Panel builders need a small industrial control transformer that turns the mains in a machine cabinet into 24 V for contactors, relays and solenoids. It is an open type, screwed to the upright back panel of a locked, earthed cabinet, with the fuses beside it. The fitter works from the front only, often with other devices close above and below. The same unit must suit 240 V and 480 V sites, and the fitter sets it on the spot without soldering. It runs day and night for years and is replaced whole if it fails.

We expect to sell 50,000 a year. It is a middle-priced product in a trade that compares prices, so cost matters, though not ahead of safety.

The maker is an electrical equipment firm with machining, moulding, sheet-metal, press, winding, welding, casting and finishing shops, and the usual suppliers of wire, insulation, fasteners and semi-finished metal.

| Subject | Target or limit |
|---|---|
| Output | 100 VA continuous, 50/60 Hz; 24 V ±10% (contactor coil range) from no load to full load at rated supply |
| Temperature | class 105 insulation; rise at most 55 K in 40 °C air |
| Size | at most 95 wide, 100 high, 85 mm deep from the panel |
| Mass | at most 2.0 kg |
| Fixing | four M4 or No. 10 screws on 71 (across) × 61 mm (up), driven from the front |
| Wiring | M3.5 ring or fork lugs, or bare wire of 0.5 to 2.5 mm²; 0.8 N·m |
| Insulation | 3 kV for one minute, mains to 24 V side; creepage 9 mm between them, 7 mm from mains side to core |
| Bare terminals | 5.5 mm apart in air |
| Earthing | core bonded to the panel through the fixing |
| Transport | 10 g shock, mounted in the cabinet |

---

**What the ratings ask of iron and copper**

At full load the output carries 100 / 24 = 4.17 A. With about 13 W of losses, the input draws 113 / 480 = 0.235 A. Two equal 240 V primaries serve both supplies: in series for 480 V, in parallel for 240 V. Each wire then carries about 0.235 A either way.

The no-load voltage may not pass 26.4 V, and a small transformer sags by a couple of volts under load. I therefore aim at 26 V open. With 812 turns on each primary and 88 on the secondary, it is 240 × 88 / 812 = 26.0 V.

**Which core fits between the limits**

I choose the scrapless EI 85.8 sheet with a 28.6 mm tongue, stacked 35 mm high. At 96% iron the flux density is 240 / (4.44 × 50 × 812 × 0.00096) = 1.39 T, a sound level for ordinary non-oriented steel.

- EI 96 is wider than the 95 mm allowed.
- EI 75 has windows of 12.5 × 37.5 mm against 14.3 × 42.9 mm, so 24% less room for copper. Copper loss would rise by about a third, on a smaller surface, when the rise already has little to spare.
- A 45 mm stack of the chosen sheet adds about 0.36 kg and breaks the 2.0 kg limit.

The sheets are 0.5 mm M400-50A, stamped and interlocked in a progressive die. The I pieces come out of the windows of the Es, so the windows are not scrap.

**Turning the coil to face the fitter**

With the coil's axis upright, the unit would still fit the envelope, but terminals on the coil's ends would face the devices above and below. I point the axis out of the panel. The back of the E lies on the mounting plate, the I closes the front, and the coil's front flange faces the fitter.

Terminals in front of the core would add about 15 mm to its 73.5 mm and break the 85 mm depth. They go above and below the I instead, on two ears of the flange. Even with the screws backed out for wiring, their heads stand only 0.6 mm in front of the core.

**Fitting three windings into 13 mm**

Primary and secondary could sit side by side in two chambers, which makes insulation easy. They would leak more flux, though, and the output would sag further. I wind them over each other, the fine primaries inside and the thick secondary outside.

| Winding | Bare wire | Layers | Current density |
|---|---|---|---|
| Each primary | 0.30 mm | 8 and 10 | 3.3 A/mm² |
| Secondary | 1.25 mm | 4 | 3.4 A/mm² |

Even layer counts bring all six ends out at the front. Allowing 5% for bowed turns, the windings take 2.8, 3.5 and 5.5 mm. With films, wrap and liner the total is 12.6 mm of the 13.0 mm between the bobbin's tube and the outer leg.

Margin tape at both flanges sets the creepage. The path from primary to secondary runs round the edge of a 0.3 mm film barrier: 5.6 + 0.3 + 4.2 = 10.1 mm. The inner primary needs only 2 mm of margin. Its path to the core through the lead port is 2 + 1.5 + 4.3 = 7.8 mm.

**A bobbin that accepts leads from the side**

The bobbin is injection moulded in flame-retardant PA6-GF30. Threading six sleeved ends through holes would slow every unit, so the front flange has open slots. The four primary leads drop through a 1.6 mm slit into a port, and the two secondary leads lie in 3.2 mm slots in the opposite ear. Ribs 1.2 mm apart pinch each 1.3 mm primary sleeve until the varnish sets. The mould opens sideways, and two slides form the bore, the holes and these ribs.

**Changing the voltage with loose links**

The primary row reads H1, H3, H2, H4, with H1–H2 and H3–H4 as the two windings. Every connection then joins neighbours: H3 to H2 for 480 V, or H1 to H3 and H2 to H4 for 240 V. Two slotted brass links, packed loose, do both jobs. A switch would add contacts that have to carry mains for years.

Both rows use the same moulded block, so one mould serves both. Two secondary positions are spare.

**Keeping nylon out of the clamp**

At 0.8 N·m an M3.5 screw pulls with roughly 0.8 / (0.2 × 0.0035) = 1,140 N. Nylon under that load would creep and loosen the joint. Each screw therefore runs in a bought, heat-set brass insert with a collar. The 0.8 mm brass terminal lies on the collar, so the clamp is metal throughout. A tang through the deck holds the terminal and stops it turning. The terminals are stamped and tinned.

A plain head on a 6 mm seat would not hold a straight wire end, which would have to be hooked round the screw. Each screw therefore has a captive clamping washer, and washer and seat are both 8 mm wide. The washer should be ribbed underneath, which is not in the model yet. A 2.5 mm² wire is about 2 mm thick, so beside the shank it reaches 1.75 + 2 = 3.75 mm from the screw's axis, within their 4 mm.

**One plate for fixing and earth**

Brackets bolted to the core would mean several parts and bolts. One stamped plate of 2 mm DC01, welded along both back corners of the core, holds every sheet of the E and bonds the core. Bare steel would rust where varnish must stay off for the earth, so the sheet is bought with 2.5 µm of zinc. This burns off along the welds, which need fume extraction and are varnished later.

A 10 g shock on 1.75 kg is 172 N, acting 37 mm from the panel. Over 61 mm this pulls 52 N on each upper screw. With the screw at its slot's end, the weakest section lies 7.8 mm from it. Even if only 1.8 mm of the sheet inside the slot helps the 4.8 mm strip outside it, the stress there is about 52 × 7.8 / 4.4 = 92 MPa. DC01 yields between 140 and 280 MPa. At 1.5 mm the plate would see about 160 MPa, and the softest sheet would bend. I leave out a second row of slots close inside these: the fixing does not use it, and the 1.8 mm strip between them would twist when punched.

**Order of assembly**

1. Set the inserts and stake the terminals into the blocks. Fold the secondary tails; leave the primary ones straight.
2. Wind the coil, bedding each sleeved end in its margin.
3. Stake the blocks on over the leads. Dip-solder the primary tags, which stand clear of the nylon, then fold them in. Solder the secondary ends with an iron.
4. Weld the plate to the E stack, stick the liners on the coil, slide the coil on, and weld on the I stack.
5. Mask the terminals and, on both faces, the plate round its slots. Dip in varnish and bake.
6. Fit the screws, test, and stick on the labels.

**Check against the brief**

- **Output: met by calculation.** It is 26.0 V open. The windings' 0.44 Ω, seen from the output, takes 1.8 V at full load and leaves 24.2 V cold; warm it is about 23.8 V. An unloaded output passes 26.4 V once the supply is 1.5% high.
- **Temperature: to be tested.** I estimate a rise of 43 to 51 K. Years of service are not shown either: they rest on the winding staying near 40 + 51 = 91 °C at most, in class 105.
- **Size: met,** at 85.9 × 90 × 74.1 mm with labels and with the screws open, within 95 × 100 × 85 mm.
- **Mass: met,** at 1.75 kg nominal against 2.0 kg.
- **Fixing: met, with a drawback.** The 5.2 mm slots, on 71 × 61 mm, pass both screws. The ears end only 1.5 mm beside the screw axes, so the driver leans about 2°.
- **Wiring: met for lugs, to be tested for bare wire.** A lug up to about 8 mm wide reaches 4 mm from the screw's axis, and the raised step stands 38.8 - 33 = 5.8 mm away. A straight end fits under the clamping washer, but a single one lies to one side of the screw and tilts the washer. The 0.8 N·m is to be tested, with the thinnest and thickest wire.
- **Creepage: met,** at 10.1 mm against 9 mm, and at 7.8 mm against 7 mm. A core shifted by half of its 0.6 mm play in the bobbin still leaves 7.5 mm. **The 3 kV** is to be tested on every unit.
- **Bare terminals: met,** at 15.8 - 8 = 7.8 mm between the seats of neighbours, and between their washers; 5.5 mm is asked.
- **Earthing: to be tested.** Varnish round the slots would leave the earth to toothed washers under the panel screws, and a fitter may leave them out. Step 5 therefore keeps it off, and the screws bear on the plate's zinc.
- **Transport: to be tested.** By calculation the plate sees 92 MPa, and the softest sheet yields at 140 MPa. It is to be shock-tested.
- **Cost: not costed.** Parts, tools and labour at 50,000 a year must be worked out before release. The hand-soldered secondary joints are the step to watch.

The coil has only 0.4 mm to spare on each side, so loose winding would stop it entering the core. The 5% for bowed turns is a guess, which trial coils must prove before the bobbin's mould is cut. The terminals are open to touch, and the locked cabinet is their only guard.

design.py (build123d, millimetres) builds the pieces and their assembly, and ends with product, the parts list, where each made piece names the folder of its shop programs. Its other words: bodies: what moves as one, the first standing still; joins: how the copies of a body hold; joints: a tree, each at 0 in the pose drawn; stops: copies that meet at the end of a range; order: each copy with the way it comes from, and how far; show: about six seconds of the product at work; stands: false if it is held, hung or bolted down; mounted: what a wall, door or bench holds; set: formed after fitting; comes_out: pulls right out; beside: lies by the product; in_place: wound, tied or threaded where it sits; yearly: how many are made in a year; spec: the ratings, loads, sizes and flows of such a product; tools: tool points with their payload; harnesses: wires and cables with their ends, holds and runs, cut to length.

FILE: design.py
"""Open control transformer, 100 VA, 240/480 V to 24 V, as it hangs on a cabinet's panel."""

from math import copysign, cos, pi, radians, sin, tan

from build123d import *


# Core: EI core 85.8, tongue a/3, windows a/6 x a/2
CORE_W = 85.8
LEG = CORE_W / 6
TONGUE, WINDOW_L, CORE_D = 2 * LEG, 3 * LEG, 5 * LEG
STACK = 35
SHEET = 0.5
CORE_HOLE = 5.6
SEAM_R, SEAM_DEPTH = 6.5, 1  # groove for the weld between E and I

# Mounting plate: slots for M4 or No. 10 screws
PLATE_H, PLATE_T, PLATE_R = 79.4, 2, 1
WAIST_H, WAIST_DEPTH, WAIST_RAMP = 38, 1.5, 3  # leaves a corner for the fillet welds
FIX_X, FIX_Y = 71, 61
SLOT_W, SLOT_L = 5.2, 12.4
LONG_SLOT_L, LONG_SLOT_Y = 44, 64

# Bobbin: EI bobbin 85.8, bore 0.4 over the tongue and 0.6 over the stack, 2% shorter than the window
BOBBIN_L, BOBBIN_DRAFT = 42, 0.5
SLOPE = tan(radians(BOBBIN_DRAFT))
TONGUE_PLAY, STACK_PLAY, BORE_R, BORE_LEAD_IN = 0.4, 0.6, 0.5, 0.5
SIDE_WALL, CROWN_WALL, ROOT_R = 1.1, 1.5, 0.4
BORE_W, BORE_H = TONGUE + TONGUE_PLAY, STACK + STACK_PLAY
TUBE_W, TUBE_H, TUBE_R = BORE_W + 2 * SIDE_WALL, BORE_H + 2 * CROWN_WALL, BORE_R + SIDE_WALL
FLANGE_W, FLANGE_H, FLANGE_R, FLANGE_T = 56.4, 81.4, 13, 1.5
EAR_W, EAR_FROM, EAR_TO, EAR_R = 68, 19, 45, 5  # the front flange widens behind each block
PORT_W, PORT_FROM, PORT_TO, PORT_R = 20, 21.8, 28, 1.5  # for the primary leads; 7.8 of creepage from turns to core
SLIT_W, LEAD_SLOT_W = 1.6, 3.2  # primary and secondary leads are laid in from the ears' edges

# Rating: 1.39 T at 50 Hz, 3.4 A/mm2; 26.0 V open, and at full load 24.2 V cold and 23.8 V warm
VA, HZ = 100, 50
PRIMARY_VOLTS, PRIMARY_AMPS, SECONDARY_VOLTS = 240, 0.235, 24
SECONDARY_AMPS = round(VA / SECONDARY_VOLTS, 2)
# Wire to IEC 60317 grade 1: bare, largest over the enamel, and over the 4 kV silicone-glass sleeve (bore 0.5 and 1.5) that covers each end until 6 before its tag
PRIMARY_TURNS, PRIMARY_WIRE, PRIMARY_ENAMEL, PRIMARY_SLEEVE = 812, 0.3, 0.334, 1.3
SECONDARY_TURNS, SECONDARY_WIRE, SECONDARY_ENAMEL, SECONDARY_SLEEVE = 88, 1.25, 1.316, 2.5

# Coil: builds are measured in the window, from the tube outward; with wrap and liner it stays within the flanges
COIL_L = BOBBIN_L - 2 * FLANGE_T
BULGE, CORNER_GROWTH = 1.35, 1.1  # the turns stand further out above and below the core
INNER_MARGIN, OUTER_MARGIN, SECONDARY_MARGIN = 2, 5.6, 4.2  # 10.1 of creepage from either primary to the secondary
INNER_LAYERS, OUTER_LAYERS, SECONDARY_LAYERS = 8, 10, 4  # with room for 104, 83 and 23 turns; even, so all ends lie at the front
FILM, BARRIER, BOW = 0.1, 0.3, 1.05  # the layers count as not nested, and as bowed by 5%
INNER_BUILD = round(BOW * INNER_LAYERS * PRIMARY_ENAMEL, 1)
OUTER_BUILD = round(BOW * OUTER_LAYERS * PRIMARY_ENAMEL, 1)
SECONDARY_BUILD = round(BOW * SECONDARY_LAYERS * SECONDARY_ENAMEL, 1)
OUTER_AT = INNER_BUILD + FILM
BARRIER_AT = OUTER_AT + OUTER_BUILD
SECONDARY_AT = BARRIER_AT + BARRIER
WRAP_AT = SECONDARY_AT + SECONDARY_BUILD
WRAP_T, WRAP_LIP = 0.15, 1.3
RIDGES, RIDGE_W, RIDGE_H, RIDGE_FLANK = 14, 1.3, 0.1, 0.2  # the tape lies flat on each crest
LINER_T, LINER_SIDE, LINER_X = 0.125, 38, TUBE_W / 2 + WRAP_AT + WRAP_T + RIDGE_H

# Winding ends, where they cross the front margins: x, build, sleeve, and 1 under the margin's tape or -1 on it
LEAD_INNER_X, LEAD_OUTER_X, LEAD_SECONDARY_X = 3.5, 6.5, 13.5
ENDS = {
    "H1": (-LEAD_OUTER_X, INNER_BUILD, PRIMARY_SLEEVE, -1),  # its wire runs down to the tube, taped, in the room of two spare turns
    "H2": (LEAD_INNER_X, INNER_BUILD, PRIMARY_SLEEVE, -1),
    "H3": (-LEAD_INNER_X, OUTER_AT, PRIMARY_SLEEVE, 1),
    "H4": (LEAD_OUTER_X, BARRIER_AT, PRIMARY_SLEEVE, -1),
    "X1": (-LEAD_SECONDARY_X, SECONDARY_AT, SECONDARY_SLEEVE, 1),
    "X2": (LEAD_SECONDARY_X, WRAP_AT, SECONDARY_SLEEVE, -1),
}

# Lead guides on the front flange: two ribs pinch each primary sleeve, from winding until the varnish sets
GUIDE_L, GUIDE_T, GUIDE_H, GUIDE_GAP, GUIDE_LEAD_IN, GUIDE_ROOT_R = 3, 1.2, 3, PRIMARY_SLEEVE - 0.1, 0.4, 0.3
GUIDE_INNER_Y, GUIDE_OUTER_X, GUIDE_OUTER_Y = 30, 14, 27
GUIDES = {  # x, y, and the angle at which the lead runs through
    "H1": (-GUIDE_OUTER_X, GUIDE_OUTER_Y, 180), "H3": (-LEAD_INNER_X, GUIDE_INNER_Y, 90),
    "H2": (LEAD_INNER_X, GUIDE_INNER_Y, 90), "H4": (GUIDE_OUTER_X, GUIDE_OUTER_Y, 0),
}

# Leads: free length from the bed in the margin to the guide or, on the stiff secondary, to the tag
LEAD_L = {"H1": 10.5, "H2": 9.5, "H3": 8.5, "H4": 9, "X1": 21.5, "X2": 17.5}
# From its guide each primary lead loops round the outside of its screw: the length that it needs to reach the tag before this is folded in
INNER_LOOP, OUTER_LOOP = (24, 14.5, 33.5), (30, 28.5, GUIDE_OUTER_Y)  # free length, and x and y of the loop's corner
LOOPS = {"H1": OUTER_LOOP, "H3": INNER_LOOP, "H2": INNER_LOOP, "H4": OUTER_LOOP}
LEAD_ANGLE = 15  # a lead leaves its tag sideways, and dips into the pocket

# Terminal block: y from the coil's axis, z from the flange
BLOCK_W, BLOCK_FROM, BLOCK_R, BLOCK_DRAFT = 65.6, 21.5, 4, 1
BLOCK_H, BLOCK_Y = EAR_TO - BLOCK_FROM, (EAR_TO + BLOCK_FROM) / 2
WALL, END_WALL, HOLLOW, EDGE_R = 2.4, 3, 6, 0.6
DECK_Z = HOLLOW + WALL
STEP_TO, STEP_H, STEP_R, STEP_GAP = 33, 2, 2, 6.6
RIB_W, RIB_H = 3.6, 0.9  # the 480 V link passes over it
LUG_Y = 29
LUG_SECTIONS = [(2, 2, 0.5), (HOLLOW, 4.2, 0.7), (DECK_Z + STEP_H / 2, 4, 0.6)]  # z, width, and how far it stands out
POLES, POLE_PITCH, POLE_Y = 4, 15.8, 38.8
POLE_X = [(k - (POLES - 1) / 2) * POLE_PITCH for k in range(POLES)]
PAD_D, PAD_H = 8.4, 0.3
ARCH_H = 3  # the inner wall bridges the leads where they bend out of the port
NOTCH_W, NOTCH_DEPTH, NOTCH_SHIFT, NOTCH_FLARE, NOTCH_R = 7, 3.2, 1.4, 1.6, 1.5
PEG_D, PEG_X, PEG_Y, PEG_HEAD_D, PEG_HEAD_H = 2, 62, 12, 3.5, 1  # heat stakes
PLAY, PEG_FLOAT = 0.25, 0.6  # of pegs and tangs in their holes, and of pegs along the block

# Heat-set insert M3.5: its collar stops on the pad and carries the terminal, so that no plastic lies in the clamp
INSERT_D, INSERT_L, COLLAR_D, COLLAR_T = 4.8, 5, 6.4, 0.6
SEAT_Z, BOSS_L = DECK_Z + PAD_H + COLLAR_T, INSERT_L - COLLAR_T

# Terminal: y from the screw's axis, z from the collar
TERMINAL_W, TERMINAL_T, BEND_R = 6, 0.8, 0.8
SEAT_W = 8  # room for a straight wire end beside the screw
TAIL_BEND_Y, TAIL_ANGLE, TAIL_L, TAIL_W = PAD_D / 2, 95, 7, 4.6
TAIL_REACH = TAIL_BEND_Y + radians(TAIL_ANGLE) * (BEND_R + TERMINAL_T / 2) + TAIL_L  # before it is folded
SHOULDER_Y, SHOULDER_L = 3, 1
NECK_W, NECK_FROM, NECK_TO = 1.8, 1.1, 2.8
TAG = [(0.7, 0), (1.4, 0.8), (NECK_W / 2, NECK_FROM), (NECK_W / 2, NECK_TO), (TAIL_W / 2, 4.8)]  # half width, way from the tip: a barb, and a neck for the lead
TANG_BEND_Y, TANG_PROUD, TANG_SPREAD = 3.6, 2, 0.7  # its slot lies outside the boss
TANG_L = SEAT_Z - HOLLOW + TANG_PROUD
SCREW_HOLE = 3.8

# Terminal screw: M3.5 pan head with slot and cross and a captive clamping washer, for a ring or fork lug, or a straight end of 0.5 to 2.5 mm2 wire
SCREW_D, SCREW_PITCH, SCREW_L = 3.5, 0.6, 8
HEAD_D, HEAD_H, HEAD_RIM = 7, 2.5, 1.2
WASHER_D, WASHER_T = SEAT_W, 0.8
DRIVE_W, DRIVE_DEPTH, CROSS_L, CROSS_DEPTH, DRIVE_ANGLE = 1, 1.1, 4, 1.9, 55
WIRE_GAP = 2.4  # the screws stand open for wiring

# Voltage link: supplied loose, it slips under two neighbouring screws
LINK_L, LINK_W, LINK_R = POLE_PITCH + HEAD_D, HEAD_D, 0.5

# Labels
LABEL_H, LABEL_T, LABEL_R, NAMEPLATE_L, WARNING_L = 25.4, 0.1, 0.5, 76, 63.5

AXIS_Z = EAR_TO


def lamination():
    """E and I together, about the middle of the tongue."""
    with BuildSketch() as sheet:
        Rectangle(CORE_W, CORE_D)
        with GridLocations(TONGUE + LEG, 0, 2, 1):
            Rectangle(LEG, WINDOW_L, mode=Mode.SUBTRACT)
        with GridLocations(CORE_W - LEG, CORE_D - LEG, 2, 2):
            Circle(CORE_HOLE / 2, mode=Mode.SUBTRACT)
        with Locations((0, -WINDOW_L / 2)), GridLocations(CORE_W + 2 * (SEAM_R - SEAM_DEPTH), 0, 2, 1):
            Circle(SEAM_R, mode=Mode.SUBTRACT)
    return sheet.sketch


def make_e_stack():
    with BuildPart() as stack:
        extrude(lamination(), STACK / 2, both=True)
        split(bisect_by=Plane.XZ.offset(WINDOW_L / 2), keep=Keep.BOTTOM)
    return stack.part


def make_i_stack():
    with BuildPart() as stack:
        extrude(lamination(), STACK / 2, both=True)
        split(bisect_by=Plane.XZ.offset(WINDOW_L / 2), keep=Keep.TOP)
    return stack.part


def plate_corners():
    x, y = CORE_W / 2, WAIST_H / 2
    quarter = [(x - WAIST_DEPTH, y), (x, y + WAIST_RAMP), (x, PLATE_H / 2)]
    right = [(u, -v) for u, v in reversed(quarter)] + quarter
    return right + [(-u, -v) for u, v in right]


def make_mounting_plate():
    with BuildPart() as plate:
        with BuildSketch() as outline:
            Polygon(*plate_corners(), align=None)
            fillet(outline.vertices(), PLATE_R)
            with GridLocations(FIX_X, FIX_Y, 2, 2):
                SlotOverall(SLOT_L, SLOT_W, rotation=90, mode=Mode.SUBTRACT)
            with GridLocations(0, LONG_SLOT_Y, 1, 2):
                SlotOverall(LONG_SLOT_L, SLOT_W, mode=Mode.SUBTRACT)
        extrude(amount=PLATE_T)
    return plate.part


def winding_channel():
    """The room between the flanges, drafted toward both sides."""
    narrow, wide = COIL_L / 2, COIL_L / 2 + EAR_W * SLOPE
    with BuildSketch(Plane.XZ) as channel:
        Polygon((0, -narrow), (EAR_W, -wide), (EAR_W, wide), (0, narrow), align=None)
        mirror(about=Plane.YZ)
    return channel.sketch


def flange_holes():
    # A slit port for the primary leads, open slots for the secondary's, and holes for the blocks' pegs
    with BuildSketch(Plane.XY.offset(COIL_L / 2)) as holes:
        with Locations((0, PORT_FROM)):
            RectangleRounded(PORT_W, PORT_TO - PORT_FROM, PORT_R, align=(Align.CENTER, Align.MIN))
            Rectangle(SLIT_W, EAR_TO - PORT_FROM, align=(Align.CENTER, Align.MIN))
        with Locations((0, -EAR_TO)), GridLocations(2 * LEAD_SECONDARY_X, 0, 2, 1):
            SlotOverall(2 * (EAR_TO - PORT_TO), LEAD_SLOT_W, rotation=90)
        Rectangle(EAR_W, 2 * EAR_TO, mode=Mode.INTERSECT)
        with GridLocations(0, 2 * BLOCK_Y, 1, 2), GridLocations(PEG_X, PEG_Y, 2, 2):
            SlotOverall(PEG_D + PEG_FLOAT, PEG_D + PLAY)
    return holes.sketch


def make_bobbin():
    with BuildPart() as bobbin:
        # Rear flange, and front flange with its two ears
        with BuildSketch(Plane.XY.offset(-BOBBIN_L / 2)):
            RectangleRounded(FLANGE_W, FLANGE_H, FLANGE_R)
        with BuildSketch(Plane.XY.offset(COIL_L / 2)):
            Rectangle(FLANGE_W, 2 * EAR_FROM)
            with GridLocations(0, EAR_FROM + EAR_TO, 1, 2):
                RectangleRounded(EAR_W, EAR_TO - EAR_FROM, EAR_R)
        extrude(amount=FLANGE_T)
        extrude(winding_channel(), EAR_TO, both=True, mode=Mode.SUBTRACT)
        # Tube and bore
        with BuildSketch() as tube:
            x, crown, side = TUBE_W / 2, TUBE_H / 2, (TUBE_H - TUBE_W * SLOPE) / 2
            Polygon((0, -crown), (x, -side), (x, side), (0, crown), align=None)
            fillet(tube.vertices().group_by(Axis.X)[-1], TUBE_R)
            mirror(about=Plane.YZ)
        extrude(amount=BOBBIN_L / 2, both=True)
        roots = bobbin.edges().filter_by(lambda e: abs(e.center().X) < TUBE_W / 2 + ROOT_R and abs(e.center().Y) < crown + ROOT_R)
        fillet(roots.filter_by(lambda e: COIL_L / 2 < abs(e.center().Z) < BOBBIN_L / 2 - ROOT_R), ROOT_R)
        with BuildSketch(Plane.XY.offset(BOBBIN_L / 2)):
            RectangleRounded(BORE_W + BOBBIN_L * SLOPE, BORE_H + BOBBIN_L * SLOPE, BORE_R)
        half_bore = extrude(amount=-BOBBIN_L / 2, taper=BOBBIN_DRAFT, mode=Mode.SUBTRACT)
        mirror(half_bore, Plane.XY, mode=Mode.SUBTRACT)
        chamfer(bobbin.faces().sort_by(Axis.Z)[0].inner_wires()[0].edges(), BORE_LEAD_IN)
        extrude(flange_holes(), FLANGE_T, mode=Mode.SUBTRACT)
        # Lead guides, under the primary block
        with BuildSketch(Plane.XY.offset(BOBBIN_L / 2)), Locations([Pos(x, y) * Rot(0, 0, angle) for x, y, angle in GUIDES.values()]):
            with GridLocations(0, GUIDE_GAP + GUIDE_T, 1, 2):
                SlotOverall(GUIDE_L, GUIDE_T)
        extrude(amount=GUIDE_H, taper=BOBBIN_DRAFT)
        fillet(bobbin.edges(Select.LAST).group_by(Axis.Z)[0], GUIDE_ROOT_R)
        fillet(bobbin.edges().group_by(Axis.Z)[-1], GUIDE_LEAD_IN)
    return bobbin.part


def turn(build):
    """Width, height and corner radius of a turn that lies so far out from the tube."""
    return TUBE_W + 2 * build, TUBE_H + 2 * BULGE * build, TUBE_R + CORNER_GROWTH * build


def layer(start, build, length=COIL_L):
    with BuildPart() as wound:
        with BuildSketch():
            RectangleRounded(*turn(start + build))
            RectangleRounded(*turn(start), mode=Mode.SUBTRACT)
        extrude(amount=length / 2, both=True)
    return wound.part


def margin(start, build, width, marks):
    # Tape that keeps a winding off the flange and beds its two sleeved ends; the rear one is drawn alike
    with BuildPart() as tape:
        add(layer(start, build, width))
        with BuildSketch():
            for x, level, sleeve, _ in (ENDS[mark] for mark in marks):
                with Locations((x, turn(level)[1] / 2)):
                    SlotOverall(2 * sleeve, sleeve, rotation=90)
        extrude(amount=width, both=True, mode=Mode.SUBTRACT)
    return tape.part


def make_inner_margin():
    with BuildPart() as tape:
        add(margin(0, INNER_BUILD, INNER_MARGIN, ["H1", "H2"]))
        fillet(tape.faces().sort_by(Axis.Z)[-1].inner_wires()[0].edges(), ROOT_R)
    return tape.part


def make_inner_primary():
    return layer(0, INNER_BUILD, COIL_L - 2 * INNER_MARGIN)


def make_primary_film():
    return layer(INNER_BUILD, FILM)


def make_outer_margin():
    return margin(OUTER_AT, OUTER_BUILD, OUTER_MARGIN, ["H3", "H4"])


def make_outer_primary():
    return layer(OUTER_AT, OUTER_BUILD, COIL_L - 2 * OUTER_MARGIN)


def make_barrier():
    return layer(BARRIER_AT, BARRIER)


def make_secondary_margin():
    return margin(SECONDARY_AT, SECONDARY_BUILD, SECONDARY_MARGIN, ["X1", "X2"])


def make_secondary():
    return layer(SECONDARY_AT, SECONDARY_BUILD, COIL_L - 2 * SECONDARY_MARGIN)


def make_outer_wrap():
    """Ridged by the last layer, and turned up against the flanges as far as they reach."""
    width, height, radius = turn(WRAP_AT)
    outward = (Align.MIN, Align.CENTER)
    with BuildPart() as wrap:
        with BuildSketch(mode=Mode.PRIVATE) as path:
            RectangleRounded(width, height, radius)
        with BuildSketch(Plane.XZ.shift_origin((width / 2, 0, 0))):
            Rectangle(WRAP_T, COIL_L, align=outward)
            with GridLocations(0, COIL_L - WRAP_T, 1, 2):
                Rectangle(WRAP_LIP, WRAP_T, align=outward)
            with Locations((WRAP_T, 0)), GridLocations(0, COIL_L / (RIDGES + 1), 1, RIDGES):
                crest, foot = RIDGE_W / 2, RIDGE_W / 2 + RIDGE_FLANK
                Polygon((0, -foot), (RIDGE_H, -crest), (RIDGE_H, crest), (0, foot), align=None)
        sweep(path=path.wire())
        Box(FLANGE_W, FLANGE_H, BOBBIN_L, mode=Mode.INTERSECT)
    return wrap.part


def film(length, height, thickness):
    with BuildPart() as cut:
        with BuildSketch():
            RectangleRounded(length, height, LABEL_R)
        extrude(amount=thickness)
    return cut.part


def make_window_liner():
    return film(LINER_SIDE, LINER_SIDE, LINER_T)


def make_nameplate():
    return film(NAMEPLATE_L, LABEL_H, LABEL_T)


def make_warning_label():
    return film(WARNING_L, LABEL_H, LABEL_T)


def make_terminal_block(staked=True):
    poles = [(x, POLE_Y) for x in POLE_X]
    pocket_w = (BLOCK_W - WALL) / 2 - END_WALL
    grip = FLANGE_T - PEG_X / 2 * SLOPE
    with BuildPart() as block:
        # Walls round two pockets for the leads, open at the outer edge
        with BuildSketch(Plane.XY.offset(HOLLOW)) as outline, Locations((0, BLOCK_Y)):
            RectangleRounded(BLOCK_W, BLOCK_H, BLOCK_R)
        extrude(amount=-HOLLOW, taper=BLOCK_DRAFT)
        with BuildSketch(), Locations((0, BLOCK_Y + WALL)), GridLocations(pocket_w + WALL, 0, 2, 1):
            RectangleRounded(pocket_w, BLOCK_H, BLOCK_R - WALL)
        extrude(amount=HOLLOW, taper=BLOCK_DRAFT, mode=Mode.SUBTRACT)
        with Locations((0, BLOCK_FROM)):
            Box(PORT_W, 2 * (PORT_TO - BLOCK_FROM), 2 * ARCH_H, mode=Mode.SUBTRACT)
        # Deck, notched at each terminal
        with BuildSketch(Plane.XY.offset(HOLLOW)) as deck:
            Rectangle(2 * BLOCK_W, 2 * EAR_TO)
            with Locations([(x + NOTCH_SHIFT, EAR_TO) for x in POLE_X]):
                floor, mouth = NOTCH_W / 2, NOTCH_W / 2 + NOTCH_FLARE
                Polygon((-mouth, 0), (-floor, -NOTCH_DEPTH), (floor, -NOTCH_DEPTH), (mouth, 0), align=None, mode=Mode.SUBTRACT)
            fillet(deck.vertices(), NOTCH_R)
            add(outline.sketch_local, mode=Mode.INTERSECT)
        extrude(amount=WALL)
        fillet(block.edges().group_by(Axis.Z)[-1], EDGE_R)
        # Raised step on each side of the rib, cored from behind
        with BuildSketch(Plane.XY.offset(HOLLOW)) as step:
            add(outline.sketch_local)
            Rectangle(EAR_W, 2 * STEP_TO, mode=Mode.INTERSECT)
            fillet(step.vertices().group_by(Axis.Y)[-1], STEP_R)
            Rectangle(STEP_GAP, 2 * EAR_TO, mode=Mode.SUBTRACT)
        extrude(amount=WALL + STEP_H, taper=BLOCK_DRAFT)
        fillet(block.edges().group_by(Axis.Z)[-1], EDGE_R)
        with BuildSketch(Plane.XY.offset(HOLLOW)), Locations((0, (BLOCK_FROM + STEP_TO) / 2)):
            with GridLocations((BLOCK_W + STEP_GAP) / 2 - WALL / 2, 0, 2, 1):
                RectangleRounded((BLOCK_W - STEP_GAP) / 2 - 2 * END_WALL, STEP_TO - BLOCK_FROM - 2 * END_WALL, BLOCK_R - WALL)
        extrude(amount=STEP_H, taper=BLOCK_DRAFT, mode=Mode.SUBTRACT)
        # Centre rib
        with BuildSketch(Plane.XY.offset(DECK_Z + RIB_H - RIB_W / 2)), Locations((0, BLOCK_Y)):
            SlotOverall(BLOCK_H - 2 * EDGE_R, RIB_W, rotation=90)
            split(bisect_by=Plane.YZ)
        revolve(axis=Axis((0, 0, DECK_Z + RIB_H - RIB_W / 2), (0, -1, 0)), revolution_arc=180)
        # Wedge lug on each end
        for side in (-1, 1):
            for z, width, out in LUG_SECTIONS:
                with BuildSketch(Plane.XY.offset(z)), Locations((side * BLOCK_W / 2, LUG_Y)):
                    Rectangle(2 * out, width)
            loft(ruled=True)
        # Pads run through the deck as bosses, each with a hole for the insert and a slot for the terminal's tang
        hanging = (Align.CENTER, Align.CENTER, Align.MAX)
        with Locations((0, 0, DECK_Z + PAD_H)), Locations(poles):
            Cylinder(PAD_D / 2, BOSS_L, align=hanging)
            Cylinder(INSERT_D / 2, BOSS_L, align=hanging, mode=Mode.SUBTRACT)
            with Locations((0, -TANG_BEND_Y - BEND_R - TERMINAL_T / 2)):
                Box(TERMINAL_W + PLAY, TERMINAL_T + PLAY, BOSS_L, align=hanging, mode=Mode.SUBTRACT)
        # Pegs, headed behind the flange, beside the finished coil
        with Locations((0, BLOCK_Y)), GridLocations(PEG_X, PEG_Y, 2, 2):
            Cylinder(PEG_D / 2, grip, align=hanging)
            with Locations((0, 0, -grip)):
                across = PEG_HEAD_D if staked else PEG_D
                Cylinder(across / 2, PEG_HEAD_H * (PEG_HEAD_D / across) ** 2, align=hanging)
    return block.part


def make_terminal(fitted=True):
    """As stamped, the tail stands straight out beyond the block; it is folded in at assembly."""
    mid, radius = TERMINAL_T / 2, BEND_R + TERMINAL_T / 2
    setback = radius * tan(radians(TAIL_ANGLE / 2))
    tang_y, tail_y = -TANG_BEND_Y - radius, TAIL_BEND_Y + setback
    if fitted:
        way = Vector(0, cos(radians(TAIL_ANGLE)), -sin(radians(TAIL_ANGLE)))
        fold, tip = [(tail_y, mid)], Vector(0, tail_y, mid) + way * (setback + TAIL_L)
    else:
        way, fold, tip = Vector(0, 1, 0), [], Vector(0, TAIL_REACH, mid)
    with BuildPart() as terminal:
        # Tang, plate and tail in one strip
        with BuildSketch(Plane.YZ):
            with BuildLine():
                FilletPolyline((tang_y, -TANG_L), (tang_y, mid), *fold, (tip.Y, tip.Z), radius=radius)
            trace(line_width=TERMINAL_T)
        extrude(amount=TERMINAL_W / 2, both=True)
        # The tail narrows at the shoulders, and again to the solder tag
        with BuildSketch():
            edge, neck = TERMINAL_W / 2, TAIL_W / 2
            Polygon((edge, SHOULDER_Y), (edge, TAIL_REACH), (neck, TAIL_REACH), (neck, SHOULDER_Y + SHOULDER_L), align=None)
            mirror(about=Plane.YZ)
        extrude(amount=2 * TAIL_L, both=True, mode=Mode.SUBTRACT)
        with BuildSketch(Plane(tip, x_dir=(1, 0, 0), z_dir=way.cross(Vector(1, 0, 0)))):
            Polygon((neck, 0), *reversed(TAG), align=None)
            mirror(about=Plane.YZ)
        extrude(amount=TERMINAL_T, both=True, mode=Mode.SUBTRACT)
        with Locations((0, 0, mid)):  # the seat is wider than the tang and the tail
            Box(SEAT_W, 2 * SHOULDER_Y, TERMINAL_T)
        Hole(SCREW_HOLE / 2)
        if fitted:  # a chisel splits the tang's end and spreads it behind the deck
            tang_end = Plane.XZ.offset(-tang_y).shift_origin((0, tang_y, -TANG_L))
            with BuildSketch(tang_end):
                Rectangle(TERMINAL_W + 2 * TANG_SPREAD, TANG_PROUD, align=(Align.CENTER, Align.MIN))
            extrude(amount=mid, both=True)
            with BuildSketch(tang_end):
                Polygon((-2 * TANG_SPREAD, 0), (2 * TANG_SPREAD, 0), (0, TANG_PROUD), align=None)
            extrude(amount=mid, both=True, mode=Mode.SUBTRACT)
    return terminal.part


def make_voltage_link():
    with BuildPart() as link:
        with BuildSketch():
            RectangleRounded(LINK_L, LINK_W, LINK_R)
            with Locations((0, -LINK_W / 2)), GridLocations(POLE_PITCH, 0, 2, 1):
                SlotCenterToCenter(LINK_W, SCREW_HOLE, rotation=90, mode=Mode.SUBTRACT)
        extrude(amount=TERMINAL_T)
    return link.part


def make_insert():
    with BuildPart() as insert:  # its knurls, 5.4 across, melt into the hole's wall
        Cylinder(INSERT_D / 2, INSERT_L, align=(Align.CENTER, Align.CENTER, Align.MAX))
        Cylinder(COLLAR_D / 2, COLLAR_T, align=(Align.CENTER, Align.CENTER, Align.MAX))
        Hole(SCREW_D / 2)
    return insert.part


def make_terminal_screw():
    with BuildPart() as screw:
        with BuildSketch(Plane.XZ) as half:
            with BuildLine():
                Polyline((0, HEAD_H), (0, -SCREW_L), (SCREW_D / 2, -SCREW_L), (SCREW_D / 2, 0), (HEAD_D / 2, 0), (HEAD_D / 2, HEAD_RIM))
                TangentArc((0, HEAD_H), (HEAD_D / 2, HEAD_RIM), tangent=(1, 0))
            make_face()
            fillet(half.vertices().group_by(Axis.X)[-1].sort_by(Axis.Y)[-1], HEAD_RIM)
        revolve(axis=Axis.Z)
        Cylinder(WASHER_D / 2, WASHER_T, align=(Align.CENTER, Align.CENTER, Align.MAX))
        with Locations((0, 0, HEAD_H)):
            Box(DRIVE_W, HEAD_D, 2 * DRIVE_DEPTH, mode=Mode.SUBTRACT)
        with BuildSketch(Plane.XZ, Plane.YZ), Locations((0, HEAD_H)):
            Polygon((-CROSS_L / 2, 0), (-DRIVE_W, -CROSS_DEPTH), (DRIVE_W, -CROSS_DEPTH), (CROSS_L / 2, 0), align=None)
        extrude(amount=DRIVE_W / 2, both=True, mode=Mode.SUBTRACT)
    return screw.part


# Places. The coil's z points away from the panel; the bobbin sits on the back of the E.
CORE = Location((0, 0, AXIS_Z))
FACING = CORE * Rot(90, 0, 0)
COIL = FACING * Pos(0, 0, (BOBBIN_L - WINDOW_L) / 2)
BLOCKS = [COIL * Pos(0, 0, BOBBIN_L / 2) * Rot(0, 0, angle) for angle in (0, 180)]
TERMINALS = [block * Pos(x, POLE_Y, SEAT_Z) for block in BLOCKS for x in POLE_X]
NECK = Pos(0, TAIL_BEND_Y, -BEND_R) * Rot(-TAIL_ANGLE, 0, 0) * Pos(0, TAIL_L - (NECK_FROM + NECK_TO) / 2, BEND_R + TERMINAL_T / 2)  # on a folded terminal
MARKS = ["H1", "H3", "H2", "H4", "X1", "spare A", "spare B", "X2"]  # clockwise from the upper left


def at_flanges(width):
    return [COIL * Rot(0, angle, 0) * Pos(0, 0, (COIL_L - width) / 2) for angle in (0, 180)]


if __name__ == "__main__":
    liner, block, terminal, screw = make_window_liner(), make_terminal_block(), make_terminal(), make_terminal_screw()
    insert, link = make_insert(), make_voltage_link()
    assembly = Compound(children=[
        FACING * Pos(0, 0, -CORE_D / 2 - PLATE_T) * make_mounting_plate(),  # Mounting plate-1
        CORE * make_e_stack(),  # E stack-1
        CORE * make_i_stack(),  # I stack-1
        COIL * make_bobbin(),  # Bobbin-1
        *[place * make_inner_margin() for place in at_flanges(INNER_MARGIN)],  # Inner margin
        COIL * make_inner_primary(),  # Inner primary-1
        COIL * make_primary_film(),  # Primary film-1
        *[place * make_outer_margin() for place in at_flanges(OUTER_MARGIN)],  # Outer margin
        COIL * make_outer_primary(),  # Outer primary-1
        COIL * make_barrier(),  # Barrier-1
        *[place * Rot(0, 0, 180) * make_secondary_margin() for place in at_flanges(SECONDARY_MARGIN)],  # Secondary margin
        COIL * make_secondary(),  # Secondary-1
        COIL * make_outer_wrap(),  # Outer wrap-1
        *[COIL * Rot(0, angle, 0) * Pos(0, 0, LINER_X) * liner for angle in (-90, 90)],  # Window liner
        *[place * block for place in BLOCKS],  # Terminal block
        *[place * insert for place in TERMINALS],  # Insert
        *[place * terminal for place in TERMINALS],  # Terminal
        *[place * Pos(0, 0, TERMINAL_T + WIRE_GAP + WASHER_T) * Rot(0, 0, DRIVE_ANGLE) * screw for place in TERMINALS],  # Terminal screw
        FACING * Pos(0, 0, CORE_D / 2) * make_nameplate(),  # Nameplate-1
        FACING * Rot(0, -90, 0) * Pos(0, 0, CORE_W / 2) * make_warning_label(),  # Warning label-1
        *[Pos(0, CORE_D / 2 + k * LINK_W, 0) * link for k in (2, 4)],  # Voltage link
    ])


def harness(winding, margin_tape, margin_w, marks, wire, amps):
    """A winding's own two ends, sleeved: bedded in the margin, led through the flange and under the block, soldered lead-free round the tags' necks."""
    ends, holds, runs, wires = {}, {}, [], []
    for mark in marks:
        n = MARKS.index(mark)
        row, (x, level, sleeve, outward) = n // POLES, ENDS[mark]
        y = (turn(level)[1] + outward * sleeve) / 2
        at = Plane(BLOCKS[row]).from_local_coords
        heading = lambda angle: (BLOCKS[row] * Rot(0, 0, angle)).x_axis.direction
        coil, bed, guide, tag = (f"{mark} {place}" for place in ("coil", "bed", "guide", "tag"))
        side = copysign(1, x if mark in GUIDES else -x)  # of the tag, where the lead meets it
        grip = margin_w if mark in GUIDES else margin_w / 2  # the thick wire begins its bend in the flange's slot
        ends[coil] = {"on": f"{winding}-1", "by": "lead", "at": at((x, y, -FLANGE_T - margin_w)), "out": FRONT}
        ends[tag] = {"on": f"Terminal-{n + 1}", "by": "solder", "at": (TERMINALS[n] * NECK * Pos(side * NECK_W / 2, 0)).position,
                     "out": heading(90 - side * (90 + LEAD_ANGLE)), "after": f"@block {row + 1}"}
        holds[bed] = {"by": f"{margin_tape}-1", "at": at((x, y, grip - FLANGE_T - margin_w)), "along": FRONT}
        via = [coil, grip, bed, LEAD_L[mark]]
        if mark in GUIDES:
            (u, v, angle), (length, loop_x, loop_y) = GUIDES[mark], LOOPS[mark]
            holds[guide] = {"by": "Bobbin-1", "at": at((u, v, sleeve / 2)), "along": heading(angle)}
            via += [guide, length, at((side * loop_x, loop_y, sleeve))]
        else:  # midway between two screws
            via += [at((-side * POLE_PITCH, POLE_Y, HOLLOW - sleeve))]
        runs.append({"via": [*via, tag], "cover": "sleeve", "dressed": True})
        wires.append([mark, f"{coil}.1", f"{tag}.1", f"{pi * wire ** 2 / 4:.2f} mm2 enamelled brown", amps])
    return {"name": winding, "after": f"{winding}-1", "ends": ends, "holds": holds, "runs": runs, "wires": wires}


FRONT, BACK = [0, -1, 0], [0, 1, 0]
SHUT = round(360 * WIRE_GAP / SCREW_PITCH)
OUT = SHUT - round(360 * (SCREW_L / SCREW_PITCH + 1))
WOUND = {  # in the order of winding, each with what it lies on
    "Inner margin-1": "Bobbin-1", "Inner margin-2": "Bobbin-1", "Inner primary-1": "Bobbin-1", "Primary film-1": "Inner primary-1",
    "Outer margin-1": "Primary film-1", "Outer margin-2": "Primary film-1", "Outer primary-1": "Primary film-1", "Barrier-1": "Outer primary-1",
    "Secondary margin-1": "Barrier-1", "Secondary margin-2": "Barrier-1", "Secondary-1": "Barrier-1", "Outer wrap-1": "Secondary-1",
}
LINKS = ["Voltage link-1", "Voltage link-2"]
NUMBERED = list(enumerate(MARKS, 1))

product = {
    "name": "Control transformer 100 VA",
    "yearly": 50000,
    "pieces": {
        "Mounting plate": {"folder": "mounting_plate", "material": "steel DC01", "finish": "zinc steel"},  # galvanised sheet
        "E stack": {"folder": "e_stack", "material": "electrical steel M400-50A", "finish": "#66646a paint"},
        "I stack": {"folder": "i_stack", "material": "electrical steel M400-50A", "finish": "#6a6268 paint"},
        "Bobbin": {"folder": "bobbin", "material": "PA6-GF30 V0", "finish": "#3c393d plastic"},
        "Inner margin": {"folder": "inner_margin", "material": "insulation winding", "finish": "#f4f0e4 plastic"},
        "Inner primary": {"folder": "inner_primary", "material": "copper winding", "finish": "copper"},
        "Primary film": {"folder": "primary_film", "material": "insulation winding", "finish": "#f0d060 plastic"},
        "Outer margin": {"folder": "outer_margin", "material": "insulation winding", "finish": "#f4f0e4 plastic"},
        "Outer primary": {"folder": "outer_primary", "material": "copper winding", "finish": "copper"},
        "Barrier": {"folder": "barrier", "material": "insulation winding", "finish": "#e8e0c8 plastic"},
        "Secondary margin": {"folder": "secondary_margin", "material": "insulation winding", "finish": "#f4f0e4 plastic"},
        "Secondary": {"folder": "secondary", "material": "copper winding", "finish": "copper"},
        "Outer wrap": {"folder": "outer_wrap", "material": "insulation winding", "finish": "#ff7a38 plastic"},
        "Window liner": {"folder": "window_liner", "material": "polyester film", "finish": "#f8602c plastic"},
        "Terminal block": {"folder": "terminal_block", "material": "PA6-GF30 V0", "finish": "#3c393d plastic", "set": True},
        "Terminal": {"folder": "terminal", "material": "brass C260", "finish": "tin", "set": True},
        "Voltage link": {"folder": "voltage_link", "material": "brass C260", "finish": "tin"},
        "Insert": {"bought": "flanged knurled brass heat-set insert M3.5x5", "material": "brass C360", "finish": "brass",
                   "threads": [{"male": False, "d": SCREW_D, "pitch": SCREW_PITCH, "from": [0, 0, 0], "to": [0, 0, -INSERT_L]}]},
        "Terminal screw": {"bought": "pan head terminal screw M3.5x8 with captive clamping washer, slot and cross drive", "material": "cold-heading steel C10C", "finish": "zinc steel", "grams": 1.2,
                           "threads": [{"male": True, "d": SCREW_D, "pitch": SCREW_PITCH, "from": [0, 0, -WASHER_T], "to": [0, 0, -SCREW_L]}]},
        "Nameplate": {"folder": "nameplate", "material": "polyester film", "finish": "white plastic"},
        "Warning label": {"folder": "warning_label", "material": "polyester film", "finish": "white plastic"},
    },
    "bodies": {"frame": ["Mounting plate-1"], **{f"screw {mark}": [f"Terminal screw-{n}"] for n, mark in NUMBERED}},
    "joins": [
        ["E stack-1", "Mounting plate-1", "weld"],  # TIG, along both back corners; earths the core through the plate
        ["I stack-1", "E stack-1", "weld"],  # TIG, in both grooves
        ["Bobbin-1", "E stack-1", "glue"],  # here and in the coil the glue is the dip varnish
        *[[outer, inner, "glue"] for outer, inner in WOUND.items()],
        *[[f"Window liner-{n}", "Outer wrap-1", "glue"] for n in (1, 2)],  # self-adhesive, sheltered between the flanges
        *[[f"Terminal block-{n}", "Bobbin-1", "stake"] for n in (1, 2)],
        *[[f"Insert-{n}", f"Terminal block-{(n - 1) // POLES + 1}", "press"] for n, _ in NUMBERED],  # pressed in hot
        *[[f"Terminal-{n}", f"Terminal block-{(n - 1) // POLES + 1}", "stake"] for n, _ in NUMBERED],
        ["Nameplate-1", "I stack-1", "glue"],
        ["Warning label-1", "E stack-1", "glue"],
        ["Warning label-1", "I stack-1", "glue"],
    ],
    "joints": [{"name": mark, "type": "screw", "on": "frame", "moves": f"screw {mark}", "at": place.position, "axis": BACK, "pitch": SCREW_PITCH, "range": [OUT, SHUT], "comes_out": True}
               for mark, place in zip(MARKS, TERMINALS)],
    "stops": [{"joint": mark, "at": SHUT, "between": [f"Terminal screw-{n}", f"Terminal-{n}"]} for n, mark in NUMBERED],
    # Start and finish of each winding, all wound the same way round. The installer wires the supply to H1 and H4 and the load to X1 and X2,
    # and links H3 to H2 for 480 V, or H1 to H3 and H2 to H4 for 240 V.
    "harnesses": [
        harness("Inner primary", "Inner margin", INNER_MARGIN, ["H1", "H2"], PRIMARY_WIRE, PRIMARY_AMPS),
        harness("Outer primary", "Outer margin", OUTER_MARGIN, ["H3", "H4"], PRIMARY_WIRE, PRIMARY_AMPS),
        harness("Secondary", "Secondary margin", SECONDARY_MARGIN, ["X1", "X2"], SECONDARY_WIRE, SECONDARY_AMPS),
    ],
    "order": [
        {"put": ["Mounting plate-1"]},
        {"put": ["E stack-1"], "from": FRONT, "travel": 20},
        *[{"group": f"block {row + 1}", "steps": [
            {"put": [f"Terminal block-{row + 1}"]},
            {"put": [f"Insert-{row * POLES + k + 1}" for k in range(POLES)], "from": FRONT, "travel": 15},
            {"put": [f"Terminal-{row * POLES + k + 1}" for k in range(POLES)], "from": FRONT, "travel": 15},
        ]} for row in (0, 1)],
        {"group": "coil", "steps": [
            {"put": ["Bobbin-1"]},
            *[{"put": [copy], "in_place": "wound"} for copy in WOUND],
            # Staked over the leads in their guides; the fine ends are wrapped on the straight tags and dip-soldered, and the tails folded in
            {"put": ["@block 1"], "from": FRONT, "travel": 15},
            # Its tails are folded first, so that the stiff leads strain no joint; their tinned ends are hooked on and soldered through the open edge
            {"put": ["@block 2"], "from": FRONT, "travel": 15},
            {"put": ["Window liner-1"], "from": [-1, 0, 0], "travel": 15},
            {"put": ["Window liner-2"], "from": [1, 0, 0], "travel": 15},
        ]},
        {"put": ["@coil"], "from": FRONT, "travel": 50},
        {"put": ["I stack-1"], "from": FRONT, "travel": 20},
        {"put": [f"Terminal screw-{n}" for n, _ in NUMBERED], "from": FRONT, "travel": 15},
        {"put": ["Nameplate-1"], "from": FRONT, "travel": 10},
        {"put": ["Warning label-1"], "from": [-1, 0, 0], "travel": 10},
        {"put": LINKS, "from": [1, 0, 0], "travel": 60},
    ],
    "show": [
        {"move": {mark: SHUT for mark in MARKS[:POLES]}, "seconds": 2},
        {"move": {"X1": SHUT, "X2": SHUT}, "seconds": 2},
        {"move": {mark: 0 for mark in MARKS}, "seconds": 2},
    ],
    "stands": False,
    "mounted": ["Mounting plate-1"],  # earthed by all four panel screws, which bear on zinc that is masked from the varnish
    "beside": LINKS,  # packed loose until the installer knows the supply
    "spec": {  # volts at the input, amps and short-circuit current at the output; fuses and guard belong to the cabinet
        "mates": [["E stack-1", "EI core 85.8"], ["Bobbin-1", "EI bobbin 85.8"], ["Mounting plate-1", "holes 71x61"]],
        "swap": {"pull": FRONT, "grip": "E stack-1", "release": "four panel screws", "live": False, "tools": True},
        "volts": 2 * PRIMARY_VOLTS, "amps": SECONDARY_AMPS, "watts": VA, "hz": HZ, "ka": 0.05, "bil_kv": 6,
        "watts_lost": 13.2, "cooling": "AN", "ip": 0, "size": [85.8, 74.1, 90], "grams": 1750,  # size without the loose links; nominal mass
    },
}
